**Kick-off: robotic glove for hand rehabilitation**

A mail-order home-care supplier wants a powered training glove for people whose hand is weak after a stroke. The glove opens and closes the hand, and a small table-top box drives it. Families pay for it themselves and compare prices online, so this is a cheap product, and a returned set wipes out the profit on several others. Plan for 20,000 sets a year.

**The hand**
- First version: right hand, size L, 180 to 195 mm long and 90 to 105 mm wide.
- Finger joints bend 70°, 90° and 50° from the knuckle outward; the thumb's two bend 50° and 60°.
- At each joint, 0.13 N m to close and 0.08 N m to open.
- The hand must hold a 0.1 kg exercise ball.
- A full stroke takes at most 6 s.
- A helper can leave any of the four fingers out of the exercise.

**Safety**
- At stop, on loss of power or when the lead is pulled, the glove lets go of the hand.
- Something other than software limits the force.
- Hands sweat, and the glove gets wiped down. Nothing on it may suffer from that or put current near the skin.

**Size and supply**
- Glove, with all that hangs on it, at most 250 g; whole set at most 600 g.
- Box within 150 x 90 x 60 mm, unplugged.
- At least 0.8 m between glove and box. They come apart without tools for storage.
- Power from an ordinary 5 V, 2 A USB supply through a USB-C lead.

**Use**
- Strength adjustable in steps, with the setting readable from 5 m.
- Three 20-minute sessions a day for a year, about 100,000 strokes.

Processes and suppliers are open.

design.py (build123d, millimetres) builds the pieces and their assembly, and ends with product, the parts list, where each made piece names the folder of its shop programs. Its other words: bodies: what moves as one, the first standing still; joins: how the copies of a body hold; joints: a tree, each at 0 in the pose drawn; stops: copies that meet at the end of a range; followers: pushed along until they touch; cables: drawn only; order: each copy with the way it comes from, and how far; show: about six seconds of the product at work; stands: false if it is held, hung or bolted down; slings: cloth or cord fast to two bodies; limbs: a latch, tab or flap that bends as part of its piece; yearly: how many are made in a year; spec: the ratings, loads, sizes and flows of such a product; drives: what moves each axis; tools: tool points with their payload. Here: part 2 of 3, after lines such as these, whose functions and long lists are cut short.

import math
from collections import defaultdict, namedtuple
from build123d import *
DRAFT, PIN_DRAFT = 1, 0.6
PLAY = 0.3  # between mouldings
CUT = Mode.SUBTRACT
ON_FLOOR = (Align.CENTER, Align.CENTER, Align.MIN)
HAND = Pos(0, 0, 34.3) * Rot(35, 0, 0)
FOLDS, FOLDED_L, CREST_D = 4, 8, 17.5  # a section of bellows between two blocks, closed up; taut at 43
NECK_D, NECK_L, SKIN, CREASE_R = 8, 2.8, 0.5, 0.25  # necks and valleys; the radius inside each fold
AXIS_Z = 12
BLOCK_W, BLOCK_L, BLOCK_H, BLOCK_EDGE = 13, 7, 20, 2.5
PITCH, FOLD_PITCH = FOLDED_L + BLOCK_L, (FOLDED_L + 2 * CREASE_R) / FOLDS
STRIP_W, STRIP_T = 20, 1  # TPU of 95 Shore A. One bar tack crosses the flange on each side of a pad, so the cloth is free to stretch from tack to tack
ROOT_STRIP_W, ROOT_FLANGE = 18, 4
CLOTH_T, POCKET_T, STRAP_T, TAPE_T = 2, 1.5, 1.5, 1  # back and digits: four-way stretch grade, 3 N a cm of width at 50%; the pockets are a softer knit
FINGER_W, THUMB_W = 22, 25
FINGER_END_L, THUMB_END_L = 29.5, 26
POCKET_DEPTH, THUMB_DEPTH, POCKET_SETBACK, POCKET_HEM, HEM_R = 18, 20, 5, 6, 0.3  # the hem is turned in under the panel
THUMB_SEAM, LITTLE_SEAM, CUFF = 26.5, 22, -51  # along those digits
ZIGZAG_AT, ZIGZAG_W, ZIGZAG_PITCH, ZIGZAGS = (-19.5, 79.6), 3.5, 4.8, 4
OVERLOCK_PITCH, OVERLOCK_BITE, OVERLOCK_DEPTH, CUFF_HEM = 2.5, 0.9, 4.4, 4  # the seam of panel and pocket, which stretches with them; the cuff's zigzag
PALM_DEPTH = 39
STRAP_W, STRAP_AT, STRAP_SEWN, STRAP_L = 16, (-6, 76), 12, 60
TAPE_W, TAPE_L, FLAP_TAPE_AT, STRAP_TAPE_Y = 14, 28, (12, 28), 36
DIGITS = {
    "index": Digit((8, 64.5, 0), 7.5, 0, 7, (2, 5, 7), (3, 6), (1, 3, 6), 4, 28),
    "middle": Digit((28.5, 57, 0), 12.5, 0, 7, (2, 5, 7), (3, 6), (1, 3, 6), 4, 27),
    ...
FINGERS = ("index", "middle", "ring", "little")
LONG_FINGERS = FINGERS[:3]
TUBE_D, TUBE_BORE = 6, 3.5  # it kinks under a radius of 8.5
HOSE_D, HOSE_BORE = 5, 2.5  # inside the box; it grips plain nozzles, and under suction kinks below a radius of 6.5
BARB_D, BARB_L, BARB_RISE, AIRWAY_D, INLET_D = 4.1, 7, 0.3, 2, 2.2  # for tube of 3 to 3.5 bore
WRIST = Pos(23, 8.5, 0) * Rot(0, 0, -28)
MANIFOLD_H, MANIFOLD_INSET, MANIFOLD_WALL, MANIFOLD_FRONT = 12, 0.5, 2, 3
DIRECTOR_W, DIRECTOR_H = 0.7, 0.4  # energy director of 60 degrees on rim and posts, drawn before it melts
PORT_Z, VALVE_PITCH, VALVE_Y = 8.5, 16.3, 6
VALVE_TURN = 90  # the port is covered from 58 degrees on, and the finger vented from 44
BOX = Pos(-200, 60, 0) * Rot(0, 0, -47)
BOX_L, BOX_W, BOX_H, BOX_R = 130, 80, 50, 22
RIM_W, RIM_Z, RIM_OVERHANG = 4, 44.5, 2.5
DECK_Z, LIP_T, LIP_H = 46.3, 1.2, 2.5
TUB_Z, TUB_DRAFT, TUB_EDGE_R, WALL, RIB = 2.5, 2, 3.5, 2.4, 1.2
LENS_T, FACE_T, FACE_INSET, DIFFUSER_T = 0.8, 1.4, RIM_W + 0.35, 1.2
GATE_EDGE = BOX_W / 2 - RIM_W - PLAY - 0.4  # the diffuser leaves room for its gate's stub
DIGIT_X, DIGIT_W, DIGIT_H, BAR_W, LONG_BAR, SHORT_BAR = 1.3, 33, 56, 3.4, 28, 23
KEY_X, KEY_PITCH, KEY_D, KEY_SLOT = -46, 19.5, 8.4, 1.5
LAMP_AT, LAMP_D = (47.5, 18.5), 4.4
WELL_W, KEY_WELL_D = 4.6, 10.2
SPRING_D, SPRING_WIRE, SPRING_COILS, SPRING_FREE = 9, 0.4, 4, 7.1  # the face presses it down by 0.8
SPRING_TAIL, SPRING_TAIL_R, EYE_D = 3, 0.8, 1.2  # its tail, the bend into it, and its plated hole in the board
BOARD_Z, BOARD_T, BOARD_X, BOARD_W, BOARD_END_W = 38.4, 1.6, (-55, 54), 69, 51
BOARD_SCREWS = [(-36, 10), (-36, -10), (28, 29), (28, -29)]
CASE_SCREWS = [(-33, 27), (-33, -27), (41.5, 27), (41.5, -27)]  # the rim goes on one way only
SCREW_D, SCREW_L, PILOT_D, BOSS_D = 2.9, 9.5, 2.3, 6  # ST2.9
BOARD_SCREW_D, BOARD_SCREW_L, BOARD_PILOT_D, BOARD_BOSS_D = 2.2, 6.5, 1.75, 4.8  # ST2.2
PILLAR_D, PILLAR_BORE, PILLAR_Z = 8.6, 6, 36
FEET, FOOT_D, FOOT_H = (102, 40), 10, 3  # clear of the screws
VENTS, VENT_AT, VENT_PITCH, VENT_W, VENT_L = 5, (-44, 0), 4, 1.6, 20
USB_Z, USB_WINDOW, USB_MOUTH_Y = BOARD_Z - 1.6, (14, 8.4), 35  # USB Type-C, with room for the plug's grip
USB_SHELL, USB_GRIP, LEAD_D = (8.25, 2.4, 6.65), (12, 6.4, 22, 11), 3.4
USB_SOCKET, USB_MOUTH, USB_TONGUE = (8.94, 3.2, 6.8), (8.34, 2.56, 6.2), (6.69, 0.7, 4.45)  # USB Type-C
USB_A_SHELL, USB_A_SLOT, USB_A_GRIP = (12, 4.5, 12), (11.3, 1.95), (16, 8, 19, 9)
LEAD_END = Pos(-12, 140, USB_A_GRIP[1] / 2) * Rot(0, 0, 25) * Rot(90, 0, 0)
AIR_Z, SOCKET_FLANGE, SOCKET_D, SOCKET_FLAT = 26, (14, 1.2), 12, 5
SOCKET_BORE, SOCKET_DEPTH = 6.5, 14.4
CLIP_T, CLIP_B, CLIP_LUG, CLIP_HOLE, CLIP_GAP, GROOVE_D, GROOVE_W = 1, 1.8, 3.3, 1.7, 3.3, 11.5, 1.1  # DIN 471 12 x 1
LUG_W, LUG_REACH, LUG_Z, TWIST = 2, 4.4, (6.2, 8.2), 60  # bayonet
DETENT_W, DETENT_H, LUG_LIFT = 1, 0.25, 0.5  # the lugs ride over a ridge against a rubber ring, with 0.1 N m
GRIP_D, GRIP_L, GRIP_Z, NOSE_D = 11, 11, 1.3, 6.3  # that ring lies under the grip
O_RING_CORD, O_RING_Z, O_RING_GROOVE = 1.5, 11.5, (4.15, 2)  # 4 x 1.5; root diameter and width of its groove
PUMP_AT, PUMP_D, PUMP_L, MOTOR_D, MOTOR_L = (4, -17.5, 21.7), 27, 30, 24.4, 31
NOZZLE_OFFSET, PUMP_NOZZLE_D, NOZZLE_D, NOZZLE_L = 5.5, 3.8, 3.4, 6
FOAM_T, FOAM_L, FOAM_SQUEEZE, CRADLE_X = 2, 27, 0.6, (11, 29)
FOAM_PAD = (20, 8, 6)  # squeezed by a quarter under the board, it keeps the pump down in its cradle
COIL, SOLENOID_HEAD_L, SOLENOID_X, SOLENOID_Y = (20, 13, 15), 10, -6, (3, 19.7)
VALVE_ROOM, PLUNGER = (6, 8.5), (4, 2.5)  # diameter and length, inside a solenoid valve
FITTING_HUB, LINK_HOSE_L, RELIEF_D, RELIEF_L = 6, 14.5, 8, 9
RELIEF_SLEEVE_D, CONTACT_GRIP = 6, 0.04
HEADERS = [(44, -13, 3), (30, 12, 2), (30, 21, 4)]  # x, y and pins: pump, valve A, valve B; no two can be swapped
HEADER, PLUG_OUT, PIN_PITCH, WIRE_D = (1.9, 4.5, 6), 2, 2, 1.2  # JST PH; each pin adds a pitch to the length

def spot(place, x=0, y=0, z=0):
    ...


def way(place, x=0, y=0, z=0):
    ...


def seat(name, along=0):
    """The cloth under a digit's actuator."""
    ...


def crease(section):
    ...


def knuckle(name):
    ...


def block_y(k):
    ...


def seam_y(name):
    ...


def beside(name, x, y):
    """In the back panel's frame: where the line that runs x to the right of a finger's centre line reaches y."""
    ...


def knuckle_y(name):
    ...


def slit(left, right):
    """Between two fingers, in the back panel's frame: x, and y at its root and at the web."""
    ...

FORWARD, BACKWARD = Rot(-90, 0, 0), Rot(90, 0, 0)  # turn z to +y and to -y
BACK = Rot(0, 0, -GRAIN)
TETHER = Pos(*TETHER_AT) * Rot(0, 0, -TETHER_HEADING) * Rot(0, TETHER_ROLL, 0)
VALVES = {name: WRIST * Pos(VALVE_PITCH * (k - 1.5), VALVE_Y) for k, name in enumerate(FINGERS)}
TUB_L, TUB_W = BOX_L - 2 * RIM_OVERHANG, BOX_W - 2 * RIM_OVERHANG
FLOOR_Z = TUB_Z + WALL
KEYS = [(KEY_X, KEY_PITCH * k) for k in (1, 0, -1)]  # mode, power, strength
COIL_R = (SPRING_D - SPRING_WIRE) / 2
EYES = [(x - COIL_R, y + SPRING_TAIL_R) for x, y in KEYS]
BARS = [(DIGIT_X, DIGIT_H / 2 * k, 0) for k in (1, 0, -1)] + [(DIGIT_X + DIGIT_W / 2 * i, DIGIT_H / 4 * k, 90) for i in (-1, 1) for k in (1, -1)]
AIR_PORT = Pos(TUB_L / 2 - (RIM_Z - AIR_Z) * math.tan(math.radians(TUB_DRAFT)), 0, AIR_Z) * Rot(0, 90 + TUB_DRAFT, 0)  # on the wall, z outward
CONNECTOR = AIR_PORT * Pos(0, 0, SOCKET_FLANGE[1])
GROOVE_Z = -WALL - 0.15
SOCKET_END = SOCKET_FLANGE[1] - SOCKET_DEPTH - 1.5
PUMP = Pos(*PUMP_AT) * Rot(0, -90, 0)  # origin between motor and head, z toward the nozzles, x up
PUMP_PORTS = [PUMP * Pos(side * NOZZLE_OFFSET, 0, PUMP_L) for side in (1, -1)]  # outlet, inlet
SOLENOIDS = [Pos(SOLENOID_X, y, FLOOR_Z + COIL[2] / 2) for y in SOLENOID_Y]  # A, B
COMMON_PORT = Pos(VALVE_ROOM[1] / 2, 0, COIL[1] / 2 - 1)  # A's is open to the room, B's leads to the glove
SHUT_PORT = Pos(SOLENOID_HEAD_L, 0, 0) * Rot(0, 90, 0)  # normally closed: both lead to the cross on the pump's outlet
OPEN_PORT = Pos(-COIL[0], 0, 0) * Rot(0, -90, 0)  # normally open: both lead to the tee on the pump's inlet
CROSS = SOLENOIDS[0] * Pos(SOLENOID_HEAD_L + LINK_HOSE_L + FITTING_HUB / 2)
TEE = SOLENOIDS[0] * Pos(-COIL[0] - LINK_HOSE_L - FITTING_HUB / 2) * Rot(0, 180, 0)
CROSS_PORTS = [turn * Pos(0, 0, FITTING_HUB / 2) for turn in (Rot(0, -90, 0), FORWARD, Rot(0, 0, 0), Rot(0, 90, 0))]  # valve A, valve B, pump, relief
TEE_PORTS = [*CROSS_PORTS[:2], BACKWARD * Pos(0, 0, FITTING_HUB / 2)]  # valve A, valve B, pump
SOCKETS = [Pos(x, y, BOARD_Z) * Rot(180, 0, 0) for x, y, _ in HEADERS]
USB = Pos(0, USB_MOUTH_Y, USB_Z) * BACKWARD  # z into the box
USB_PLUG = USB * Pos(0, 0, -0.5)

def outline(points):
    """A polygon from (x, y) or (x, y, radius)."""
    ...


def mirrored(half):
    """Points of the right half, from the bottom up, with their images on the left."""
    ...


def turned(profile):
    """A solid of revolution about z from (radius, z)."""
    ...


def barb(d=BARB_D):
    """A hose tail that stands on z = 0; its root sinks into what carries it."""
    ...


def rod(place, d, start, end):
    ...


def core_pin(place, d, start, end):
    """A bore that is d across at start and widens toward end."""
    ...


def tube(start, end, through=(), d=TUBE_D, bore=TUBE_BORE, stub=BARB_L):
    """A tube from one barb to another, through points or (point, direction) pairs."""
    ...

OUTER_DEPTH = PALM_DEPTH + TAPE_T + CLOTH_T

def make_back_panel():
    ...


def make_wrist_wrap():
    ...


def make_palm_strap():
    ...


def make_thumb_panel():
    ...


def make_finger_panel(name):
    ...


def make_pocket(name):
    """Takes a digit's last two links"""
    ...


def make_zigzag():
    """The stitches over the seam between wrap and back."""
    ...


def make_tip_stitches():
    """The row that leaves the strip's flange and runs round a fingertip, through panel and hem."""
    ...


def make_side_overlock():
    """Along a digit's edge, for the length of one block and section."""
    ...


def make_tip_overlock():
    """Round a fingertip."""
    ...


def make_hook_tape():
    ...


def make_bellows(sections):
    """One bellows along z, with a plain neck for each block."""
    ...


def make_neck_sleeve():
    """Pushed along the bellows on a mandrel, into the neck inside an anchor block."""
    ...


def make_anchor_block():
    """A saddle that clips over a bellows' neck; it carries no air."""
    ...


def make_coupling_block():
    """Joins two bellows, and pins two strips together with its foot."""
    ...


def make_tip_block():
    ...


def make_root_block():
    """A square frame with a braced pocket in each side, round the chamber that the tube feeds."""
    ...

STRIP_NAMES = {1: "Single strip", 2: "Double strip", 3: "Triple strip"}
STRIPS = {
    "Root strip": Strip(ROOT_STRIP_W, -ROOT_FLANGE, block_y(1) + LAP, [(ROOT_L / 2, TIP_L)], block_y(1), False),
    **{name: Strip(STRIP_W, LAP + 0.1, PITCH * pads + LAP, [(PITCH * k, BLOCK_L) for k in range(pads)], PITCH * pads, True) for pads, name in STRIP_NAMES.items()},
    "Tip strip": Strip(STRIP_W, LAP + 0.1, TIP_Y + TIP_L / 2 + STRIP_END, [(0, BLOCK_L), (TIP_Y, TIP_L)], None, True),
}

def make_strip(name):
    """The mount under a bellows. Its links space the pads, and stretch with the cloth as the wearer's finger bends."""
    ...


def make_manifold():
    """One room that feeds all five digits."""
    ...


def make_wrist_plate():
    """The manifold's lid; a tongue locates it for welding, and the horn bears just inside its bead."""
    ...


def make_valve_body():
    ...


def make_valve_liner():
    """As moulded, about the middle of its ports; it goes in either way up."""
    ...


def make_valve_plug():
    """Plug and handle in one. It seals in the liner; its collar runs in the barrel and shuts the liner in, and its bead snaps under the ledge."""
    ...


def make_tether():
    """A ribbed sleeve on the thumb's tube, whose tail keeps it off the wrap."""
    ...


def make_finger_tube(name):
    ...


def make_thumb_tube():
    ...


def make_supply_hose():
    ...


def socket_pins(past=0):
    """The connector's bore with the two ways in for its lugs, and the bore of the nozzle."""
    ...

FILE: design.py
def make_air_socket():
    flange_d, mouth = SOCKET_FLANGE
    window_z, neck_r = mouth - LUG_Z[1] - LUG_LIFT, SOCKET_BORE / 2 + 1.6
    turn = math.radians(TWIST / 2)
    groove = [(SOCKET_D / 2, GROOVE_Z), (GROOVE_D / 2, GROOVE_Z), (GROOVE_D / 2, GROOVE_Z - GROOVE_W), (SOCKET_D / 2, GROOVE_Z - GROOVE_W)]
    with BuildPart() as part:
        add(turned([(0, mouth), (flange_d / 2, mouth, 0.6), (flange_d / 2, 0), (SOCKET_D / 2, 0), *groove, (SOCKET_D / 2, window_z - 1.2), (neck_r, window_z - 2), (neck_r, SOCKET_END, 1), (0, SOCKET_END)]))
        add(Pos(0, 0, SOCKET_END) * Rot(180, 0, 0) * nozzle(PUMP_NOZZLE_D))
        with Locations((-SOCKET_FLAT, 0, 0)):  # a flat keeps it from turning in the wall
            Box(SOCKET_D, SOCKET_D, SOCKET_DEPTH, align=(Align.MAX, Align.CENTER, Align.MAX), mode=CUT)
        with Locations((0, 0, window_z)):  # the lugs turn in this window
            Box(2 * LUG_REACH * math.sin(turn) + LUG_W * math.cos(turn) + PLAY, flange_d, LUG_Z[1] - LUG_Z[0] + LUG_LIFT, align=ON_FLOOR, mode=CUT)
        ridge = Pos(0, 0, mouth - LUG_Z[0]) * (Plane.XZ * outline(mirrored([(0.1, -DETENT_H), (DETENT_W / 2, 0)])))
        extrude(ridge, amount=SOCKET_D / 2 - 0.2, both=True)
        add(list(socket_pins()), mode=CUT)
    return part.part


def connector_pins(past=0):
    """The bore is cored from both ends."""
    waist = GRIP_L / 4
    return core_pin(Location(), AIRWAY_D, waist, GRIP_Z + GRIP_L + BARB_L + past), core_pin(Location(), AIRWAY_D, waist, 0.5 - SOCKET_DEPTH - past)


def make_hose_connector():
    """Pushed in and twisted clockwise; the grip is finned, so that its walls are even."""
    r, tip = NOSE_D / 2, 0.5 - SOCKET_DEPTH
    groove_r, half = O_RING_GROOVE[0] / 2, O_RING_GROOVE[1] / 2
    groove = [(r, -O_RING_Z - half), (groove_r, -O_RING_Z - half, 0.2), (groove_r, half - O_RING_Z, 0.2), (r, half - O_RING_Z)]
    fins = [p for z in (GRIP_Z + k * (GRIP_L - 2) / 3 for k in range(4)) for p in ((r + 0.5, z), (GRIP_D / 2, z, 0.4), (GRIP_D / 2, z + 2, 0.4), (r + 0.5, z + 2))]
    with BuildPart() as part:
        add(turned([(0, tip), (r - 0.5, tip), (r, tip + 0.6), *groove, (r, GRIP_Z), *fins[1:-1], (0, GRIP_Z + GRIP_L)]))
        add(Pos(0, 0, GRIP_Z + GRIP_L) * barb())
        with Locations((0, 0, -LUG_Z[1])):
            Box(2 * LUG_REACH, LUG_W, LUG_Z[1] - LUG_Z[0], align=ON_FLOOR)
        add(list(connector_pins()), mode=CUT)
    return part.part


def make_o_ring(d):
    with BuildPart() as part:
        Torus(d / 2, O_RING_CORD / 2)  # stretched onto its seat
    return part.part


def make_circlip():
    inner, across = GROOVE_D / 2, CLIP_GAP
    with BuildPart() as part:
        with BuildSketch() as flat:
            with Locations((0, 0.2 * CLIP_B)):
                Circle(inner + 0.8 * CLIP_B)
            with Locations((0, -0.6 * inner)):
                Rectangle(3 * CLIP_GAP, inner + CLIP_LUG, align=(Align.CENTER, Align.MAX))
            Circle(inner + CLIP_LUG, mode=Mode.INTERSECT)
            Circle(inner, mode=CUT)
            Rectangle(CLIP_GAP, inner + 2 * CLIP_LUG, align=(Align.CENTER, Align.MAX), mode=CUT)
            fillet(flat.vertices(), 0.15 * CLIP_B)
            with Locations((0, -math.sqrt((inner + CLIP_LUG - CLIP_HOLE) ** 2 - across**2))):
                with GridLocations(2 * across, 0, 2, 1):
                    Circle(CLIP_HOLE / 2, mode=CUT)
        extrude(amount=CLIP_T)
    return part.part


# ---- Housing
def box_outline(inset):
    return outline(mirrored([(BOX_L / 2 - inset, side * (BOX_W / 2 - inset), BOX_R - inset) for side in (-1, 1)]))


def tub_body(wall=0):
    with BuildPart() as body:
        extrude(-(Pos(0, 0, RIM_Z) * box_outline(RIM_OVERHANG + wall)), amount=RIM_Z - TUB_Z - wall, taper=TUB_DRAFT)
        fillet(body.edges().group_by(Axis.Z)[0], TUB_EDGE_R - wall)
    return body.part


def drafted(d, z0, z1, draft=DRAFT):
    """A round that is d across at z1 and widens toward z0."""
    return turned([(0, z0), (d / 2 + abs(z1 - z0) * math.tan(math.radians(draft)), z0), (d / 2, z1), (0, z1)])


def pillar_bores():
    seat_z = PILLAR_Z - WALL
    return [Pos(x, y) * (drafted(PILLAR_BORE, TUB_Z, seat_z) + rod(Location(), SCREW_D + 0.4, seat_z, PILLAR_Z)) for x, y in CASE_SCREWS]


def tub_windows(past=2):
    """The openings for the lead and for the air socket."""
    with BuildPart() as lead:
        with BuildSketch(Plane.XZ.offset(WALL + 1 - TUB_W / 2)):
            with Locations((0, USB_Z)):
                RectangleRounded(*USB_WINDOW, 2.5)
        extrude(amount=-WALL - 1 - past)
    with BuildPart() as air:
        with BuildSketch(Plane.YZ.offset(AIR_PORT.position.X - WALL - 1)):
            with Locations((0, AIR_Z)):
                Circle(SOCKET_D / 2 + 0.15)
                with Locations((0, SOCKET_FLAT + 0.2)):
                    Rectangle(SOCKET_D, SOCKET_D, align=(Align.CENTER, Align.MIN), mode=CUT)
        extrude(amount=WALL + 1 + past)
    return lead.part, air.part


def rib(x, y, length, width, top):
    """A rib that stands on the tub's floor, length x width at its top."""
    grow = 2 * (top - TUB_Z - 1) * math.tan(math.radians(DRAFT / 2))
    return Solid.extrude_taper(Pos(x, y, TUB_Z + 1) * Face.make_rect(length + grow, width + grow), (0, 0, top - TUB_Z - 1), DRAFT / 2)


def make_tub():
    _, pump_y, pump_z = PUMP_AT
    bed_r = MOTOR_D / 2 + FOAM_T - FOAM_SQUEEZE
    with BuildPart() as part:
        add(tub_body())
        add(tub_body(WALL), mode=CUT)
        for x in CRADLE_X:  # the pump's cradle, which runs into the side wall
            left, right = WALL - TUB_W / 2, pump_y + bed_r + 2.5
            add(rib(x, (left + right) / 2, RIB, right - left, pump_z - 1) & tub_body(WALL / 2))
        add(rod(Pos(0, pump_y, pump_z) * Rot(0, 90, 0), 2 * bed_r, CRADLE_X[0] - 2, CRADLE_X[1] + 2), mode=CUT)
        coil_x, (near, far) = SOLENOID_X - COIL[0] / 2, SOLENOID_Y
        for side, y in ((-1, near), (1, far)):  # ribs beside the solenoids and pins between them locate them
            add(rib(coil_x, y + side * ((COIL[1] + RIB) / 2 + PLAY), COIL[0] - 4, RIB, FLOOR_Z + 3))
            add(Pos(coil_x + side * (COIL[0] / 2 - 3), (near + far) / 2) * drafted(far - near - COIL[1] - 2 * PLAY, TUB_Z + 1, FLOOR_Z + 3))
        with Locations(*CASE_SCREWS):
            add(drafted(PILLAR_D, TUB_Z + 1, PILLAR_Z))
        add([*pillar_bores(), *tub_windows()], mode=CUT)
        with BuildSketch(Plane.XY.offset(TUB_Z)):
            with Locations(VENT_AT):
                with GridLocations(VENT_PITCH, 0, VENTS, 1):  # the pump breathes through them
                    SlotOverall(VENT_L, VENT_W, rotation=90)
        extrude(amount=WALL, mode=CUT)
        with BuildSketch(Plane.XY.offset(TUB_Z)):
            with GridLocations(*FEET, 2, 2):
                Circle(FOOT_D / 2 + 0.2)
        extrude(amount=FOOT_H - TUB_Z, mode=CUT)
    return part.part


def screw_pilots():
    """Blind holes in the rim's bosses."""
    return [Pos(x, y) * drafted(d, z, DECK_Z - 0.9, DRAFT / 2) for screws, d, z in ((CASE_SCREWS, PILOT_D - 0.1, PILLAR_Z + 0.1), (BOARD_SCREWS, BOARD_PILOT_D - 0.05, BOARD_Z + BOARD_T)) for x, y in screws]


def make_rim():
    """The grey frame with the deck under the face, and the wells that keep the lamps apart."""
    well_z, lip = BOARD_Z + BOARD_T + 0.3, RIM_OVERHANG + WALL + PLAY
    field_w = DIGIT_W - WELL_W - 2 * RIB
    with BuildPart() as part:
        extrude(Pos(0, 0, RIM_Z) * box_outline(0), amount=BOX_H - RIM_Z)
        fillet(part.edges().group_by(Axis.Z)[-1], 2.4)
        fillet(part.edges().group_by(Axis.Z)[0], 1.6)
        extrude(-(Pos(0, 0, BOX_H) * box_outline(RIM_W - 0.1)), amount=BOX_H - DECK_Z, taper=1.5 * DRAFT, mode=CUT)
        with BuildSketch(Plane.XY.offset(RIM_Z)):  # the lip that locates it in the tub
            add(box_outline(lip))
            add(box_outline(lip + LIP_T), mode=CUT)
        extrude(amount=-LIP_H)
        with BuildSketch(Plane.XY.offset(RIM_Z)):
            with Locations((DIGIT_X, 0)):
                Rectangle(DIGIT_W + WELL_W + 2 * RIB, DIGIT_H + WELL_W + 2 * RIB)
            with Locations(LAMP_AT):
                Circle(WELL_W / 2 + RIB)
        extrude(amount=well_z - RIM_Z, taper=DRAFT / 2)
        with BuildSketch(Plane.XY.offset(well_z)):
            for x, y, turn in BARS:
                with Locations((x, y + (math.copysign(WELL_W / 4 + RIB / 4, y) if turn else 0))):
                    Rectangle(*((WELL_W, (DIGIT_H + WELL_W - RIB) / 2) if turn else (field_w, WELL_W)))
            with Locations(LAMP_AT):
                Circle(WELL_W / 2)
        extrude(amount=DECK_Z - well_z, taper=DRAFT / 2, mode=CUT)
        with BuildSketch(Plane.XY.offset(well_z)):
            with Locations((DIGIT_X, 0)):
                with GridLocations(0, DIGIT_H / 2, 1, 2):
                    Rectangle(field_w, DIGIT_H / 2 - WELL_W - 2 * RIB)
        extrude(amount=RIM_Z - well_z, taper=DRAFT / 2, mode=CUT)
        with Locations(*[(x, y, RIM_Z) for x, y in KEYS]):
            Cylinder(KEY_WELL_D / 2, DECK_Z - RIM_Z, align=ON_FLOOR, mode=CUT)
        for screws, d, z in ((CASE_SCREWS, BOSS_D, PILLAR_Z + 0.1), (BOARD_SCREWS, BOARD_BOSS_D, BOARD_Z + BOARD_T)):
            with Locations(*screws):
                add(drafted(d, RIM_Z, z))
        add(screw_pilots(), mode=CUT)
    return part.part


def lit_windows(inset=0):
    """Where the face lets light out: the seven bars, the lamp, and the rings and bars that mark the touch keys."""
    w, slot, ring_r = BAR_W / 2 - inset, KEY_SLOT - 2 * inset, (KEY_D - KEY_SLOT) / 2
    with BuildSketch() as windows:
        for x, y, turn in BARS:
            tip = (SHORT_BAR if turn else LONG_BAR) / 2 - inset * math.sqrt(2)
            outward = math.degrees(math.atan2(y * (not turn), x - DIGIT_X)) - 90
            with Locations(Pos(x, y) * Rot(0, 0, outward if y else 0)):  # the outer bars are mitred, the middle one is pointed
                add(outline(mirrored([(tip - 2 * w, -w), (tip + 1, w, 0.5)] if y else [(tip - w, -w), (tip, 0, 0.5), (tip - w, w)])))
        with Locations(LAMP_AT):
            Circle(LAMP_D / 2 - inset)
        for key in KEYS[:2]:
            with Locations(key):
                SlotArc(Edge.make_circle(ring_r, start_angle=140, end_angle=400), slot)
        with Locations(Vector(KEYS[1]) + Vector(0, 2.2)):
            SlotCenterToCenter(3.4, slot, rotation=90)
        for step, length in ((-1, 2), (0, 6), (1, 4)):
            with Locations(Vector(KEYS[2]) + Vector(2.6 * step, 0)):
                SlotCenterToCenter(length, slot, rotation=90)
    return windows.sketch


def make_diffuser():
    """A milky plate whose raised bars fill the face's windows, flush with it."""
    with BuildPart() as part:
        extrude(box_outline(RIM_W + PLAY), amount=DIFFUSER_T)
        split(bisect_by=Plane.XZ.offset(-GATE_EDGE))
        extrude(Pos(0, 0, DIFFUSER_T) * lit_windows(0.2), amount=FACE_T)
    return part.part


def lens_outline():
    return mirrored([(BOX_L / 2 - FACE_INSET, side * (BOX_W / 2 - FACE_INSET), BOX_R - FACE_INSET) for side in (-1, 1)])


def make_face_lens():
    """One smooth sheet, smoked to pass a fifth of the light, so that only lit bars show; the keys are sensed through it."""
    with BuildPart() as part:
        extrude(outline(lens_outline()), amount=LENS_T)
    return part.part


def make_face_plate():
    """The black mask under the lens."""
    with BuildPart() as part:
        extrude(box_outline(FACE_INSET), amount=FACE_T)
        extrude(lit_windows(), amount=FACE_T, mode=CUT)
    return part.part


def board_outline():
    """Narrower at both ends, and notched where the case's bosses pass."""
    (x0, x1), wide, narrow, clear = BOARD_X, BOARD_W / 2, BOARD_END_W / 2, BOSS_D / 2 + 1
    (left, boss_y), (right, _) = CASE_SCREWS[0], CASE_SCREWS[2]
    upper = [(x1, boss_y - clear, 3), (right - clear, boss_y - clear, 2), (right - clear, wide, 2), (left + clear, wide, 2), (left + clear, boss_y - clear, 2), (left - clear - 1, boss_y - clear, 1), (left - clear - 3, narrow, 1), (x0, narrow, 4)]
    return upper + [(x, -y, r) for x, y, r in reversed(upper)]


def make_board():
    with BuildPart() as part:
        extrude(outline(board_outline()), amount=BOARD_T)
        with Locations(*BOARD_SCREWS):
            Hole(BOARD_SCREW_D / 2 + 0.25)
        with Locations(*EYES):
            Hole(EYE_D / 2)
    return part.part


CLOSED_PITCH = SPRING_WIRE + 0.05
SPRING_TURNS = [(1, CLOSED_PITCH), (SPRING_COILS, (SPRING_FREE - SPRING_WIRE - 2 * CLOSED_PITCH) / SPRING_COILS), (1, CLOSED_PITCH)]  # turns and pitch, from the board up


def make_touch_spring():
    """At its free length. Its closed end coil stands on the board, and its tail is soldered through an eye."""
    wire_r, tip = SPRING_WIRE / 2, (-COIL_R, SPRING_TAIL_R, -SPRING_TAIL)
    with BuildPart() as part:
        with BuildLine() as path:
            tail = Line(tip, (-COIL_R, SPRING_TAIL_R, wire_r - SPRING_TAIL_R))
            coil = TangentArc(tail @ 1, (-COIL_R, 0, wire_r), tangent=(0, 0, 1))
            for turns, pitch in SPRING_TURNS:
                coil = Rot(0, 0, 180) * Edge.make_helix(pitch, turns * pitch, COIL_R, center=(0, 0, (coil @ 1).Z))
                add(coil)
        with BuildSketch(Plane(tip)):
            Circle(wire_r)
        sweep(path=path.wire())
    return part.part


def make_usb_socket():
    wide, high, deep = USB_SOCKET
    with BuildPart() as part:
        with BuildSketch():
            RectangleRounded(wide, high, 1.2)
        extrude(amount=deep)
        with BuildSketch():
            RectangleRounded(*USB_MOUTH[:2], 1.15)
        extrude(amount=USB_MOUTH[2], mode=CUT)
        with Locations((0, 0, USB_MOUTH[2])):
            Box(*USB_TONGUE, align=(Align.CENTER, Align.CENTER, Align.MAX))
    return part.part


def make_usb_shell(shell, radius, slot):
    wide, high, long = shell
    with BuildPart() as part:
        with BuildSketch():
            RectangleRounded(wide, high, radius)
        extrude(amount=long)
        with BuildSketch(Plane.XY.offset(long)):
            Rectangle(*slot)
        extrude(amount=1.5 - long, mode=CUT)
    return part.part


def make_usb_grip(grip):
    wide, high, long, relief = grip
    with BuildPart() as part:
        with BuildSketch():
            RectangleRounded(wide, high, high / 2 - 0.6)
        extrude(amount=-long)
        with BuildSketch(Plane.XY.offset(-long)):
            RectangleRounded(wide, high, high / 2 - 0.6)
        with BuildSketch(Plane.XY.offset(-long - relief / 3)):
            RectangleRounded(high + 0.6, high - 0.4, high / 2 - 0.6)
        loft()
        ribs = [p for z in (-long - relief * k / 6 for k in (3, 4, 5)) for p in ((high / 2 - 0.6, z + 0.4), (high / 2 - 1, z), (high / 2 - 0.6, z - 0.4))]
        add(turned([(0, -long), (high / 2 - 0.3, -long), *ribs, (high / 2 - 0.7, -long - relief, 0.6), (0, -long - relief)]))
    return part.part


def make_header(pins):
    long, wide, high = HEADER[0] + pins * PIN_PITCH, *HEADER[1:]
    with BuildPart() as part:
        Box(long, wide, high, align=ON_FLOOR)
        with Locations((0, 0, 1.8)):
            Box(long - 1, wide - 1, high, align=ON_FLOOR, mode=CUT)
            with Locations((0, wide / 2)):  # key
                Box(1.2, wide, high, align=ON_FLOOR, mode=CUT)
    return part.part


def make_lead_plug(pins):
    long, wide, high = HEADER[0] + pins * PIN_PITCH, *HEADER[1:]
    with BuildPart() as part:
        with Locations((0, 0, 1.8)):
            Box(long - 1 + CONTACT_GRIP, wide - 1 + CONTACT_GRIP, high - 1.8, align=ON_FLOOR)
            with Locations((0, wide / 4)):
                Box(1, wide / 2, high - 1.8, align=ON_FLOOR)
        with Locations((0, 0, high)):
            Box(long, wide, PLUG_OUT, align=ON_FLOOR)
    return part.part


def make_screw(d, length):
    """ISO 7049 pan head tapping screw."""
    head_r, head_h = 0.95 * d, 0.83 * d
    with BuildPart() as part:
        add(turned([(0, -length), (0.1 * d, -length), (d / 2, 0.8 * d - length), (d / 2, 0), (head_r, 0), (head_r, head_h, head_h / 2), (0, head_h)]))
        with BuildSketch(Plane.XY.offset(head_h)):
            Rectangle(d, d / 5)
            Rectangle(d / 5, d)
        extrude(amount=-head_h / 2, mode=CUT)
    return part.part


def make_foot():
    with BuildPart() as part:
        add(turned([(0, -FOOT_H), (FOOT_D / 2 - 0.7, -FOOT_H, 0.9), (FOOT_D / 2, 0), (0, 0)]))
    return part.part


def nozzle(d):
    return turned([(0, -0.5), (d / 2, -0.5), (d / 2, NOZZLE_L - 1), (d / 2 - 0.3, NOZZLE_L), (0, NOZZLE_L)])


MOTOR_TAGS = [Pos(side * 8, 0, -MOTOR_L - 2) for side in (1, -1)]
COIL_TAGS = [Pos(x, 4.5, COIL[2] / 2 + 1) for x in (-2.5, -7.5)]


def make_pump_motor():
    r = MOTOR_D / 2
    with BuildPart() as part:
        add(turned([(0, 0), (r, 0, 0.8), (r, -MOTOR_L, 0.5), (3.2, -MOTOR_L), (3.2, -MOTOR_L - 1.2, 0.4), (0, -MOTOR_L - 1.2)]))
        with Locations(*MOTOR_TAGS):
            Box(0.5, 2, 2.5, align=ON_FLOOR)
    return part.part


def make_pump_head():
    """Crank cup, diaphragm carrier, valve plate and ported cover, screwed together."""
    r = PUMP_D / 2
    seams = [p for z in (0.45 * PUMP_L, 0.7 * PUMP_L, 0.82 * PUMP_L) for p in ((r, z - 0.3), (r - 0.4, z), (r, z + 0.3))]
    with BuildPart() as part:
        add(turned([(0, 0), (r, 0, 1), *seams, (r, PUMP_L, 1), (0, PUMP_L)]))
        with Locations((0, 0, PUMP_L)):
            with PolarLocations(r - 3, 3, start_angle=90):
                Cylinder(1.8, 1.2, align=ON_FLOOR)
            with GridLocations(2 * NOZZLE_OFFSET, 0, 2, 1):
                add(nozzle(PUMP_NOZZLE_D))
                Cylinder(INLET_D / 2, 2 * NOZZLE_L, mode=CUT)
    return part.part


FOAM_WRAP = 280  # degrees round the motor; the pad bears in the gap


def make_foam_sleeve():
    with BuildPart() as part:
        with BuildSketch(Plane.XZ):
            with Locations((MOTOR_D / 2, 0)):
                Rectangle(FOAM_T, FOAM_L, align=Align.MIN)
        revolve(axis=Axis.Z, revolution_arc=FOAM_WRAP)
    return part.part


def make_foam_pad():
    with BuildPart() as part:
        Box(*FOAM_PAD, align=ON_FLOOR)
    return part.part


def make_solenoid_coil():
    """Steel yoke round the coil; the normally open port leads out through the core."""
    long, wide, high = COIL
    with BuildPart() as part:
        Box(long, wide, high, align=(Align.MAX, Align.CENTER, Align.CENTER))
        with Locations((-long / 2, 0, 0)):
            Box(long - 2.4, wide, high - 2.4, mode=CUT)
            Cylinder(wide / 2 - 0.5, long, rotation=(0, 90, 0))
        add(OPEN_PORT * nozzle(NOZZLE_D))
        add(rod(OPEN_PORT, AIRWAY_D, -long, NOZZLE_L), mode=CUT)
        with Locations(*COIL_TAGS):
            Box(1.5, 0.6, 1.2, align=(Align.CENTER, Align.CENTER, Align.MAX))
    return part.part


def make_solenoid_head():
    """The common port on top leads into the plunger's room; the normally closed port lies in front."""
    with BuildPart() as part:
        Box(SOLENOID_HEAD_L, COIL[1] - 2, COIL[1] - 2, align=(Align.MIN, Align.CENTER, Align.CENTER))
        fillet(part.edges().filter_by(Axis.X), 2)
        for port in (COMMON_PORT, SHUT_PORT):
            add(port * nozzle(NOZZLE_D))
        add(rod(Rot(0, 90, 0), VALVE_ROOM[0], 0, VALVE_ROOM[1]), mode=CUT)
        add([rod(port, AIRWAY_D, -COIL[1] / 3, NOZZLE_L) for port in (COMMON_PORT, SHUT_PORT)], mode=CUT)
    return part.part


def make_solenoid_plunger():
    """Its spring seats it on the normally closed port; the coil draws it back onto the normally open one."""
    with BuildPart() as part:
        add(rod(Rot(0, 90, 0), PLUNGER[0], 0, PLUNGER[1]))
    return part.part


def make_fitting(ports):
    with BuildPart() as part:
        Box(FITTING_HUB, FITTING_HUB, FITTING_HUB)
        fillet(part.edges(), 1)
        add([port * nozzle(NOZZLE_D) for port in ports])
        add([rod(port, AIRWAY_D, -2, NOZZLE_L) for port in ports], mode=CUT)
        Box(3.2, 3.2, 3.2, mode=CUT)
    return part.part


def make_relief_valve():
    """A rubber-sleeved cap that lifts at 80 kPa, before the pump stalls."""
    with BuildPart() as part:
        add(turned([(HOSE_BORE / 2, 0), (RELIEF_SLEEVE_D / 2, 0), (RELIEF_SLEEVE_D / 2, NOZZLE_L), (RELIEF_D / 2, NOZZLE_L + 1), (RELIEF_D / 2, NOZZLE_L + RELIEF_L, 1), (0, NOZZLE_L + RELIEF_L), (0, NOZZLE_L + 2), (HOSE_BORE / 2, NOZZLE_L + 2)]))
    return part.part


HOSE_Z = FLOOR_Z + 27  # over the solenoids
ELBOW_R = SOLENOID_Y[1] - SOLENOID_Y[0] - FITTING_HUB / 2 - NOZZLE_L
VALVE_ENDS = [CROSS.inverse() * place * SHUT_PORT for place in SOLENOIDS]
HOSES = {  # from, to, through; link and elbow lie in a fitting's frame, once at the cross and once at the tee
    "Pressure hose": (PUMP_PORTS[0], CROSS * CROSS_PORTS[2], [((-42, -7.5, 29), (0, 1, 0.15)), ((-32, SOLENOID_Y[0], HOSE_Z), (1, 0, 0)), ((11, SOLENOID_Y[0], HOSE_Z), (1, 0, 0))]),
    "Suction hose": (PUMP_PORTS[1], TEE * TEE_PORTS[2], []),
    "Link hose": (VALVE_ENDS[0], CROSS_PORTS[0], []),
    "Elbow hose": (VALVE_ENDS[1], CROSS_PORTS[1], [((-ELBOW_R, SOLENOID_Y[1] - SOLENOID_Y[0], 0), (1, 0, 0))]),
    "Outlet hose": (SOLENOIDS[1] * COMMON_PORT, AIR_PORT * Pos(0, 0, SOCKET_END) * Rot(180, 0, 0), [((6, 17.3, HOSE_Z), (1, -0.3, 0)), ((24, 8.5, 29), (1, -0.8, -0.25))]),
}


def make_hose(name):
    return tube(*HOSES[name], d=HOSE_D, bore=HOSE_BORE, stub=NOZZLE_L)


# ---- Assembly
def runs(marks):
    return [(first, last - first) for first, last in zip(marks, marks[1:])]


# For each piece of the actuators, its copies: the digit, and the block at which the copy stands or begins.
BELLOWS_NAMES = {1: "Short bellows", 3: "Bellows"}
STATIONS = defaultdict(list)

for name, digit in DIGITS.items():
    strips = [("Root strip", 0), *[(STRIP_NAMES[count], k) for k, count in runs(digit.laps)], ("Tip strip", digit.laps[-1])]
    blocks = [("Root block", 0), *[("Coupling block" if k in digit.couplings else "Anchor block", k) for k in range(1, digit.sections)], ("Tip block", digit.sections)]
    for piece, k in (*strips, *blocks, *[(BELLOWS_NAMES[count], k) for k, count in runs((0, *digit.couplings, digit.sections))]):
        STATIONS[piece].append((name, k))
# The overlock's rows beside each block over a pocket: digit, block, and the side, 1 for the right.
OVERLOCKS = [(name, k, side) for name, digit in DIGITS.items() for k in range(digit.creases[-2], digit.sections + 1) for side in ((1, -1) if name in FINGERS else (-1,))]


def at_blocks(piece):
    return [HAND * seat(name, block_y(k) if k else 0) for name, k in STATIONS[piece]]


def at_necks(piece):
    return [HAND * seat(name, block_y(k) + BLOCK_L / 2) * Pos(0, 0, AXIS_Z) * FORWARD for name, k in STATIONS[piece]]


def at_crease(name, link):
    return HAND * seat(name, crease(DIGITS[name].creases[link]))


def at_tip(name):
    return at_crease(name, -1) * Pos(0, (THUMB_END_L if name == "thumb" else FINGER_END_L) - FINGER_W / 2)


def at_edge(name, k, side):
    return HAND * seat(name, block_y(k)) * Rot(0, 0, 90 - 90 * side) * Pos((THUMB_W if name == "thumb" else FINGER_W) / 2)


def at_pocket(name):
    return at_crease(name, -2) * Pos(0, POCKET_SETBACK, -CLOTH_T) * Rot(0, 180, 0)


if __name__ == "__main__":
    bellows, short_bellows, strip = make_bellows(3), make_bellows(1), {name: make_strip(name) for name in STRIPS}
    root_block, anchor_block, coupling_block, tip_block = make_root_block(), make_anchor_block(), make_coupling_block(), make_tip_block()
    panel, finger_pocket, tip_stitches, tape = make_finger_panel("index"), make_pocket("finger"), make_tip_stitches(), make_hook_tape()
    valve_body, valve_plug, spring, foot = make_valve_body(), make_valve_plug(), make_touch_spring(), make_foot()
    sleeve, liner, zigzag, side_overlock, tip_overlock = make_neck_sleeve(), make_valve_liner(), make_zigzag(), make_side_overlock(), make_tip_overlock()
    coil, head, plunger, link_hose, elbow_hose = make_solenoid_coil(), make_solenoid_head(), make_solenoid_plunger(), make_hose("Link hose"), make_hose("Elbow hose")
    case_screw, board_screw = make_screw(SCREW_D, SCREW_L), make_screw(BOARD_SCREW_D, BOARD_SCREW_L)
    assembly = Compound(children=[
        HAND * make_wrist_wrap(),  # Wrist wrap-1
        HAND * BACK * make_back_panel(),  # Back panel-1
        HAND * Pos(*ZIGZAG_AT) * zigzag,  # Zigzag-1
        HAND * seat("thumb", CUFF + CUFF_HEM) * Pos(1 - ROOT_STRIP_W / 2) * zigzag,  # Zigzag-2
        HAND * Pos(*STRAP_AT, -CLOTH_T) * make_palm_strap(),  # Palm strap-1
        HAND * Pos(*FLAP_TAPE_AT, -PALM_DEPTH - TAPE_T) * tape,  # Hook tape-1
        HAND * Pos(STRAP_AT[0], STRAP_TAPE_Y, -OUTER_DEPTH - TAPE_T) * tape,  # Hook tape-2
        *[HAND * seat(name, seam_y(name)) * panel for name in LONG_FINGERS],  # Finger panel
        HAND * seat("little", seam_y("little")) * make_finger_panel("little"),  # Little finger panel-1
        HAND * seat("thumb", seam_y("thumb")) * make_thumb_panel(),  # Thumb panel-1
        *[at_pocket(name) * finger_pocket for name in LONG_FINGERS],  # Finger pocket
        at_pocket("little") * make_pocket("little"),  # Little finger pocket-1
        at_pocket("thumb") * make_pocket("thumb"),  # Thumb pocket-1
        *[at_tip(name) * tip_stitches for name in DIGITS],  # Tip stitches
        *[at_tip(name) * tip_overlock for name in FINGERS],  # Tip overlock
        *[at_edge(*row) * side_overlock for row in OVERLOCKS],  # Side overlock
        *[place * strip["Root strip"] for place in at_blocks("Root strip")],  # Root strip
        *[place * strip["Single strip"] for place in at_blocks("Single strip")],  # Single strip
        *[place * strip["Double strip"] for place in at_blocks("Double strip")],  # Double strip
        *[place * strip["Triple strip"] for place in at_blocks("Triple strip")],  # Triple strip
        *[place * strip["Tip strip"] for place in at_blocks("Tip strip")],  # Tip strip
        *[place * root_block for place in at_blocks("Root block")],  # Root block
        *[place * bellows for place in at_necks("Bellows")],  # Bellows
        *[place * short_bellows for place in at_necks("Short bellows")],  # Short bellows
        *[place * anchor_block for place in at_blocks("Anchor block")],  # Anchor block
        *[place * Pos(0, BLOCK_L / 2 + SKIN, AXIS_Z) * FORWARD * sleeve for place in at_blocks("Anchor block")],  # Neck sleeve
        *[place * coupling_block for place in at_blocks("Coupling block")],  # Coupling block
        *[place * Pos(0, -BLOCK_L / 2) * tip_block for place in at_blocks("Tip block")],  # Tip block
        HAND * WRIST * make_manifold(),  # Manifold-1
        HAND * WRIST * Pos(0, 0, MANIFOLD_H + DIRECTOR_H) * make_wrist_plate(),  # Wrist plate-1
        *[HAND * place * valve_body for place in VALVES.values()],  # Valve body
        *[HAND * place * Pos(0, 0, PORT_Z) * liner for place in VALVES.values()],  # Valve liner
        *[HAND * place * valve_plug for place in VALVES.values()],  # Valve plug
        HAND * make_finger_tube("index"),  # Index tube-1
        HAND * make_finger_tube("middle"),  # Middle tube-1
        HAND * make_finger_tube("ring"),  # Ring tube-1
        HAND * make_finger_tube("little"),  # Little tube-1
        HAND * make_thumb_tube(),  # Thumb tube-1
        HAND * TETHER * make_tether(),  # Tube tether-1
        make_supply_hose(),  # Supply hose-1
        BOX * CONNECTOR * Rot(0, 0, 90 - TWIST / 2) * make_hose_connector(),  # Hose connector-1
        BOX * CONNECTOR * Pos(0, 0, -O_RING_Z) * make_o_ring((SOCKET_BORE + O_RING_GROOVE[0]) / 2),  # O-ring-1
        BOX * CONNECTOR * Pos(0, 0, GRIP_Z / 2) * make_o_ring(NOSE_D + O_RING_CORD),  # Detent ring-1
        BOX * make_tub(),  # Tub-1
        BOX * AIR_PORT * make_air_socket(),  # Air socket-1
        BOX * AIR_PORT * Pos(0, 0, GROOVE_Z - (GROOVE_W + CLIP_T) / 2) * Rot(0, 0, -90) * make_circlip(),  # Circlip-1
        *[BOX * place * Pos(0, 0, FOOT_H) * foot for place in GridLocations(*FEET, 2, 2)],  # Foot
        BOX * PUMP * make_pump_motor(),  # Pump motor-1
        BOX * PUMP * make_pump_head(),  # Pump head-1
        BOX * PUMP * Pos(0, 0, -(MOTOR_L + FOAM_L) / 2) * Rot(0, 0, 180 - FOAM_WRAP / 2) * make_foam_sleeve(),  # Foam sleeve-1
        *[BOX * place * coil for place in SOLENOIDS],  # Solenoid coil
        *[BOX * place * head for place in SOLENOIDS],  # Solenoid valve
        BOX * SOLENOIDS[0] * Pos(VALVE_ROOM[1] - PLUNGER[1]) * plunger,  # Solenoid plunger-1
        BOX * SOLENOIDS[1] * plunger,  # Solenoid plunger-2
        BOX * CROSS * make_fitting(CROSS_PORTS),  # Hose cross-1
        BOX * TEE * make_fitting(TEE_PORTS),  # Hose tee-1
        BOX * CROSS * CROSS_PORTS[3] * make_relief_valve(),  # Relief valve-1
        BOX * make_hose("Pressure hose"),  # Pressure hose-1
        BOX * make_hose("Suction hose"),  # Suction hose-1
        *[BOX * place * link_hose for place in (CROSS, TEE)],  # Link hose
        *[BOX * place * elbow_hose for place in (CROSS, TEE)],  # Elbow hose
        BOX * make_hose("Outlet hose"),  # Outlet hose-1
        BOX * make_rim(),  # Rim-1
        BOX * Pos(0, 0, DECK_Z) * make_diffuser(),  # Diffuser-1
        BOX * Pos(0, 0, DECK_Z + DIFFUSER_T) * make_face_plate(),  # Face plate-1
        BOX * Pos(0, 0, DECK_Z + DIFFUSER_T + FACE_T) * make_face_lens(),  # Face lens-1
        BOX * Pos(0, 0, BOARD_Z) * make_board(),  # Control board-1
        BOX * Pos(sum(CRADLE_X) / 2, PUMP_AT[1], PUMP_AT[2] + MOTOR_D / 2 - 0.5) * make_foam_pad(),  # Foam pad-1
        *[BOX * Pos(x, y, BOARD_Z + BOARD_T) * spring for x, y in KEYS],  # Touch spring
        BOX * USB * make_usb_socket(),  # USB socket-1
        BOX * SOCKETS[0] * make_header(HEADERS[0][2]),  # Pump header-1
        BOX * SOCKETS[0] * make_lead_plug(HEADERS[0][2]),  # Pump plug-1
        BOX * SOCKETS[1] * make_header(HEADERS[1][2]),  # Header-1
        BOX * SOCKETS[1] * make_lead_plug(HEADERS[1][2]),  # Lead plug-1
        BOX * SOCKETS[2] * make_header(HEADERS[2][2]),  # Wide header-1
        BOX * SOCKETS[2] * make_lead_plug(HEADERS[2][2]),  # Wide lead plug-1
        *[BOX * Pos(x, y, BOARD_Z) * Rot(180, 0, 0) * board_screw for x, y in BOARD_SCREWS],  # Board screw
        *[BOX * Pos(x, y, PILLAR_Z - WALL) * Rot(180, 0, 0) * case_screw for x, y in CASE_SCREWS],  # Case screw
        BOX * USB_PLUG * make_usb_shell(USB_SHELL, 1.15, (USB_TONGUE[0] + CONTACT_GRIP, USB_TONGUE[1] - CONTACT_GRIP)),  # USB-C plug shell-1
        BOX * USB_PLUG * make_usb_grip(USB_GRIP),  # USB-C plug grip-1
        LEAD_END * make_usb_shell(USB_A_SHELL, 0.5, USB_A_SLOT),  # USB-A plug shell-1
        LEAD_END * make_usb_grip(USB_A_GRIP),  # USB-A plug grip-1
    ])


# ---- Pieces
BLUE_CLOTH, BLACK_CLOTH, BLUE, BLACK, WHITE = "#0c3cc4 fabric", "#141416 fabric", "#0a66e0 plastic", "#202124 plastic", "#f2f2f2 plastic"
PUMP_NAME = "miniature diaphragm air pump with 370 motor and suppression capacitor, 5 V 3 W, 3 l/min, +90 / -55 kPa"
SOLENOID_NAME = "miniature 3/2 solenoid air valve, 5 V 1 W, 20 x 15 x 13"
LEAD_NAME = "USB lead, type A to type C, moulded plugs, 5 V 2 A"


def made(name, material, finish, **more):
    return {name: {"folder": name.lower().replace(" ", "_"), "material": material, "finish": finish, **more}}


def bought(name, what, material, finish, **more):
    return {name: {"bought": what, "material": material, "finish": finish, **more}}


PIECES = [
    made("Wrist wrap", "fabric", BLACK_CLOTH),
    *[made(name, "fabric", BLUE_CLOTH, flexible=True) for name in ("Back panel", "Finger panel", "Little finger panel", "Thumb panel")],
    *[made(name, "fabric", BLUE_CLOTH) for name in ("Palm strap", "Finger pocket", "Little finger pocket", "Thumb pocket")],
    *[made(name, "TPU", BLACK if name == "Root strip" else BLUE, flexible=True) for name in STRIPS],
    *[made(name, "TPU", "#1b1b1d rubber") for name in BELLOWS_NAMES.values()],
    made("Tube tether", "TPU", BLACK),
    *[made(name, "ABS", BLACK) for name in ("Root block", "Anchor block", "Coupling block", "Tip block", "Manifold", "Wrist plate", "Valve body")],
    made("Valve plug", "HDPE", WHITE),
    made("Valve liner", "rubber EPDM", "black rubber"),
    made("Neck sleeve", "acetal (POM)", WHITE),
    made("Hose connector", "acetal (POM)", BLACK),
    made("Air socket", "acetal (POM)", BLACK),
    made("Tub", "ABS", "#0c0c0d plastic"),
    made("Rim", "ABS", "#8e9496 plastic"),
    made("Face plate", "ABS", "#08080a plastic"),
    made("Face lens", "PC", "clear #101014 plastic"),
    made("Diffuser", "PS", "#dcdcff plastic"),
    made("Control board", "FR4", "green"),
    made("Touch spring", "spring steel", "nickel", flexible=True),
    *[made(name, "foam", "dark grey foam") for name in ("Foam sleeve", "Foam pad")],
    bought("Zigzag", "black polyester sewing thread", "fabric", BLACK_CLOTH),
    bought("Tip stitches", "blue polyester sewing thread", "fabric", "#08247c fabric"),
    *[bought(name, "blue textured nylon overlock thread", "fabric", "#08247c fabric") for name in ("Tip overlock", "Side overlock")],
    bought("Hook tape", "hook tape 14 wide, cut to length", "fabric", BLACK_CLOTH),
    *[bought(f"{name.capitalize()} tube", "silicone tube 6 x 3.5, cut to length", "silicone", "#242426 rubber", tube=TUBE_D) for name in DIGITS],
    bought("Supply hose", "silicone tube 6 x 3.5, cut to length", "silicone", "#242426 rubber", tube=TUBE_D),
    *[bought(name, "silicone tube 5 x 2.5, cut to length", "silicone", "#e6e6e0 rubber", tube=HOSE_D) for name in HOSES],
    bought("O-ring", "O-ring 4 x 1.5, NBR 70", "rubber NBR", "black rubber"),
    bought("Detent ring", "O-ring 6 x 1.5, NBR 50", "rubber NBR", "black rubber"),
    bought("Circlip", "shaft circlip DIN 471 12 x 1, groove 11.5 x 1.1", "spring steel", "blackened spring steel", grams=0.5),
    {"Foot": {"bought": "FOOT 10x3"}, "Case screw": {"bought": "TAPPING 2.9x9.5"}, "Board screw": {"bought": "TAPPING 2.2x6.5"}},
    bought("Pump motor", PUMP_NAME, "steel", "zinc steel", grams=48),
    bought("Pump head", PUMP_NAME, "ABS", "#ece8d8 plastic", grams=15),
    bought("Solenoid coil", SOLENOID_NAME, "steel", "zinc steel", grams=14),
    bought("Solenoid valve", SOLENOID_NAME, "ABS", WHITE, grams=2),
    bought("Solenoid plunger", SOLENOID_NAME, "rubber NBR", "black rubber"),
    bought("Hose cross", "cross hose connector for 2.5 mm tube", "PP", WHITE),
    bought("Hose tee", "tee hose connector for 2.5 mm tube", "PP", WHITE),
    bought("Relief valve", "miniature push-on relief valve, 80 kPa", "silicone", "#c04030 rubber", grams=1),
    bought("USB socket", "USB Type-C receptacle, 6 pins, 3 A, GCT USB4125", "stainless steel 304", "nickel", grams=0.6),
    bought("Pump header", "JST PH header B3B-PH-K, 3 pins, 2 A", "PA6", WHITE),
    bought("Pump plug", "JST PH plug PHR-3, 3 pins, 2 A", "PA6", WHITE),
    bought("Header", "JST PH header B2B-PH-K, 2 pins, 2 A", "PA6", WHITE),
    bought("Lead plug", "JST PH plug PHR-2, 2 pins, 2 A", "PA6", WHITE),
    bought("Wide header", "JST PH header B4B-PH-K, 4 pins, 2 A", "PA6", WHITE),
    bought("Wide lead plug", "JST PH plug PHR-4, 4 pins, 2 A", "PA6", WHITE),
    *[bought(f"USB-{kind} plug shell", LEAD_NAME, "stainless steel 304", "nickel", grams=1) for kind in "CA"],
    *[bought(f"USB-{kind} plug grip", LEAD_NAME, "PVC", "#d8d8d8 plastic", grams=4) for kind in "CA"],
]


# ---- What moves, and what is joined
def copies(name, count):
    return [f"{name}-{k + 1}" for k in range(count)]


def of_digit(piece, name):
    return f"{piece}-{list(DIGITS).index(name) + 1}"


def along(name, pieces):
    """A digit's copies of these pieces from root to tip, by the block at which each stands or begins."""
    return dict(sorted((k, f"{piece}-{n}") for piece in pieces for n, (digit, k) in enumerate(STATIONS[piece], 1) if digit == name))


def blocks_of(name):
    return along(name, ("Root block", "Anchor block", "Coupling block", "Tip block"))


def bellows_of(name):
    return along(name, BELLOWS_NAMES.values())


def sleeve_in(block):
    return block.replace("Anchor block", "Neck sleeve")


def leaving(row, k):
    """The strip or bellows that runs on from block k."""
    return row[max(first for first in row if first <= k)]


def panel_of(name):
    return {"little": "Little finger panel-1", "thumb": "Thumb panel-1"}.get(name) or of_digit("Finger panel", name)


def pocket_of(name):
    return {"little": "Little finger pocket-1", "thumb": "Thumb pocket-1"}.get(name) or of_digit("Finger pocket", name)


def link_of(name, k):
    """The link that carries block k."""
    return sum(c <= k for c in DIGITS[name].creases)


def chain_of(name):
    """What holds a digit's air, from root to tip."""
    blocks = blocks_of(name)
    return [copy for k, bellows in bellows_of(name).items() for copy in (blocks[k], bellows)] + [of_digit("Tip block", name)]


def put(names, place, x=0, y=0, z=0, travel=30):
    return {"put": [names] if isinstance(names, str) else names, "from": way(place, x, y, z), "travel": travel}


# The bellows' axis lies 11.5 over the strip, and 22 over the wearer's joints. A curl of 210 degrees lengthens the strip by 39 and the bellows by 82.
# At +80 kPa a section thrusts with 9.1 N closed up, 7.1 opened by 12, and 4.9 opened by 18, which is 90 degrees on one section alone.
# Cloth and link give 1 a newton between two pads, so the thrust itself lengthens a long finger by 44 to 46 in full curl, and the pocket doesn't pull on the fingertip.
# About the wearer's joints it closes with 0.20 N m when straight, 0.10 to 0.13 in the grasp, and 0.10 in full curl (0.05 on the little finger), two sections sharing each joint;
# a middle joint that is left to one section has 0.05 in full curl (the little finger's stalls 3 degrees short). -55 kPa pull with 6.5 N or more, and open with 0.14 N m; the folds stand -65 kPa.
OPENS, CLOSES = 0.08, 0.13
FINGER_AXES = [("knuckle", 70, 20), ("middle joint", 90, 25), ("end joint", 50, 14)]  # joint, range, speed
THUMB_AXES = [("knuckle", 50, 14), ("end joint", 60, 17)]
GRASP = {"index": (52, 72, 42), "middle": (52, 72, 42), "ring": (50, 70, 42), "little": (42, 58, 35), "thumb": (35, 48)}


def cloth_limb(name, link):
    """The flap of a panel that bends with this link, if there is one: the panel, and a box round the flap in its frame."""
    digit = DIGITS[name]
    if link == len(digit.creases) - 1:
        root = crease(digit.sections) - seam_y(name)
        return {"of": panel_of(name), "box": [[-THUMB_W, root, -2 * CLOTH_T], [THUMB_W, root + 2 * FINGER_END_L, CLOTH_T]]}
    if link == 0 and name in FINGERS:
        k, root = FINGERS.index(name), knuckle_y(name)
        middle = beside(name, 0, root)
        left = slit(FINGERS[k - 1], name)[0] if k else middle - FINGER_W
        return {"of": "Back panel-1", "box": [[left, root, -2 * CLOTH_T], [middle + FINGER_W, root + seam_y(name) - knuckle(name) + 2, CLOTH_T]]}


# Each link is named for the joint that it turns on.
bodies, closed = {"glove": []}, {}
joints, limbs, followers, drives, slings, stops, joins, flows = ([] for _ in range(8))
for name, digit in DIGITS.items():
    axes = THUMB_AXES if name == "thumb" else FINGER_AXES
    links, panel, chain = ["glove", *(f"{name} {axis[0]}" for axis in axes)], panel_of(name), chain_of(name)
    blocks, mounts, tubes = blocks_of(name), along(name, STRIPS), bellows_of(name)
    pocket, stitches = pocket_of(name), of_digit("Tip stitches", name)
    carried = defaultdict(list, {links[-2]: [panel, pocket], links[-1]: [stitches]})
    sleeves = {k: sleeve_in(block) for k, block in along(name, ["Anchor block"]).items()}
    overlocks = [(k, f"Side overlock-{n}") for n, (owner, k, _) in enumerate(OVERLOCKS, 1) if owner == name]
    if name in FINGERS:
        overlocks.append((digit.sections, of_digit("Tip overlock", name)))
    carried[links[-2]] += [row for _, row in overlocks]
    for k, copy in (*blocks.items(), *tubes.items(), *sleeves.items()):
        carried[links[link_of(name, k)]].append(copy)
    for copy, last_block in zip(mounts.values(), (*digit.laps, digit.sections)):
        carried[links[link_of(name, last_block)]].append(copy)
    for link, (_, turn, speed) in enumerate(axes):
        joint, before = links[link + 1], digit.creases[link] - 1
        section, web = leaving(tubes, before), leaving(mounts, before)
        hinge = {"at": spot(at_crease(name, link), z=STRIP_T / 2), "axis": way(HAND * seat(name), x=-1), "range": [0, turn]}
        bodies[joint] = carried[joint]
        joints.append({"name": joint, "type": "hinge", "on": links[link], "moves": joint, "flexes": web, **hinge})
        drives.append({"joint": joint, "by": [section, web], "rated": OPENS, "peak": CLOSES, "speed": speed})
        slings += [[copy, links[link], joint] for copy in (section, web)]
        closed[joint] = GRASP[name][link]
        if flap := cloth_limb(name, link):
            limb = f"{joint} cloth"
            limbs.insert(0, {"name": limb, **flap, **hinge, "with": [row for k, row in overlocks if link and k == digit.sections]})
            followers.append({"joint": limb, "between": [limb, blocks[digit.sections if link else digit.seam]], "toward": -1})
        else:
            slings.append([panel, links[link], joint])
        joins.append([web, flap["of"] if flap else panel, "sew"])
    slings.append([pocket, *links[-2:]])
    joins += [[pocket, panel, "sew"], [pocket, stitches, "sew"], [of_digit("Tip strip", name), stitches, "sew"]]
    joins += [[row, panel, "sew"] for _, row in overlocks]
    joins += [[a, b, "glue"] for a, b in zip(chain, chain[1:])]
    joins += [[copy, leaving(tubes, k), "press"] for k, copy in sleeves.items()]
    joins += [[block, leaving(mounts, k), how] for k, block in blocks.items() for how in ("snap", "glue")]
    joins += [[block, leaving(tubes, k), "snap"] for k, block in blocks.items() if block not in chain]
    joins += [[mounts[k], leaving(mounts, k - 1), "sew"] for k in digit.laps]
    joins += [[mounts[0], "Back panel-1", "sew"], [mounts[0], "Wrist wrap-1", "sew"], [f"{name.capitalize()} tube-1", chain[0], "press"]]
    flow = {"of": "air", "bar": 0.9, "in": spot(BOX * PUMP_PORTS[0], z=3), "out": spot(at_crease(name, -1), y=FOLDED_L, z=AXIS_Z), "bore": 1.8}
    if name in VALVES:
        valve, plug, barrel = f"{name} valve", of_digit("Valve plug", name), of_digit("Valve body", name)
        bodies[valve], seal = [plug], of_digit("Valve liner", name)
        joints.append({"name": valve, "type": "hinge", "on": "glove", "moves": valve, "at": spot(HAND * VALVES[name], z=PORT_Z), "axis": way(HAND, z=-1), "range": [0, VALVE_TURN], "holds_by": [plug, seal]})
        stops += [{"joint": valve, "at": end, "between": [plug, barrel]} for end in (0, VALVE_TURN)]
        joins += [[seal, barrel, "press"], [plug, barrel, "snap"], [barrel, "Manifold-1", "glue"], [f"{name.capitalize()} tube-1", barrel, "press"]]
        flow |= {"open": {valve: 0}, "shut": {valve: VALVE_TURN}}
    flows.append(flow)

BOARD_HEADERS, LEAD_PLUGS = ["Pump header-1", "Header-1", "Wide header-1"], ["Pump plug-1", "Lead plug-1", "Wide lead plug-1"]
HOSE_ENDS = {
    "Thumb tube-1": ["Manifold-1", "Tube tether-1"], "Supply hose-1": ["Manifold-1", "Hose connector-1"],
    "Pressure hose-1": ["Pump head-1", "Hose cross-1"], "Link hose-1": ["Solenoid valve-1", "Hose cross-1"], "Elbow hose-1": ["Solenoid valve-2", "Hose cross-1"],
    "Suction hose-1": ["Pump head-1", "Hose tee-1"], "Link hose-2": ["Solenoid coil-1", "Hose tee-1"], "Elbow hose-2": ["Solenoid coil-2", "Hose tee-1"],
    "Outlet hose-1": ["Solenoid valve-2", "Air socket-1"], "Relief valve-1": ["Hose cross-1"],
}
# Glue is solvent on ABS, adhesive on TPU and cloth, and tape on foam, solenoids, feet, diffuser, face and lens; the weld is ultrasonic.
joins += [
    *[[hose, end, "press"] for hose, ends in HOSE_ENDS.items() for end in ends],
    *[[copy, "Wrist wrap-1", "sew"] for copy in ("Back panel-1", "Zigzag-1", "Zigzag-2", "Palm strap-1", "Hook tape-1")],
    *[[copy, "Back panel-1", "sew"] for copy in ("Zigzag-1", "Thumb panel-1", leaving(along("thumb", STRIPS), DIGITS["thumb"].seam))],
    ["Hook tape-2", "Palm strap-1", "sew"],
    ["Manifold-1", "Wrist wrap-1", "sew"], ["Manifold-1", "Wrist wrap-1", "glue"],  # the stitches through its flange carry it; the glue only keeps the tongue under it
    ["Wrist plate-1", "Manifold-1", "weld"],
    ["O-ring-1", "Hose connector-1", "press"], ["O-ring-1", "Air socket-1", "press"], ["Circlip-1", "Air socket-1", "snap"],
    ["Detent ring-1", "Hose connector-1", "press"], ["Hose connector-1", "Air socket-1", "snap"],
    ["Foam sleeve-1", "Pump motor-1", "glue"], ["Foam sleeve-1", "Tub-1", "glue"], ["Foam pad-1", "Pump motor-1", "glue"],
    *[[copy, "Tub-1", "glue"] for copy in (*copies("Solenoid coil", 2), *copies("Foot", 4))],
    ["Diffuser-1", "Rim-1", "glue"], ["Face plate-1", "Diffuser-1", "glue"], ["Face lens-1", "Face plate-1", "glue"],
    *[[copy, "Control board-1", "solder"] for copy in ("USB socket-1", *BOARD_HEADERS, *copies("Touch spring", 3))],
    *[[plug, socket, "press"] for plug, socket in zip((*LEAD_PLUGS, "USB-C plug shell-1"), (*BOARD_HEADERS, "USB socket-1"))],
]


# ---- Order of assembly
def actuator_steps(name):
    """From the root on. The anchor blocks are clipped over a bellows' empty necks; then the sleeves go in through its open end."""
    place, anchors, tubes = HAND * seat(name), along(name, ["Anchor block"]), bellows_of(name)
    steps = [{"put": chain_of(name)[:1]}]
    for copy in chain_of(name)[1:]:
        steps.append(put(copy, place, y=1, travel=12))
        for block in (block for k, block in anchors.items() if leaving(tubes, k) == copy):
            steps += [put(block, place, z=1), put(sleeve_in(block), place, y=1, travel=3 * PITCH)]
    return steps


WRIST_AT, AIR_AT = HAND * WRIST, BOX * AIR_PORT
SOLENOID_PARTS = [[f"Solenoid {part}-{k}" for part in ("coil", "valve", "plunger")] for k in (1, 2)]
ORDER = [
    {"put": ["Tub-1"]},
    put("Air socket-1", AIR_AT, z=1),
    put("Circlip-1", AIR_AT, z=-1, travel=22),
    {"group": "pump", "steps": [{"put": ["Pump motor-1", "Pump head-1"]}, {"put": ["Foam sleeve-1"], "in_place": "wound"}, put("Foam pad-1", BOX, z=1)]},
    put("@pump", BOX, z=1, travel=50),
    {"group": "valve A", "steps": [
        {"put": SOLENOID_PARTS[0]},
        *[put(copy, BOX, x=1, travel=20) for copy in ("Link hose-1", "Hose cross-1", "Relief valve-1")],
        *[put(copy, BOX, x=-1, travel=20) for copy in ("Link hose-2", "Hose tee-1")],
    ]},
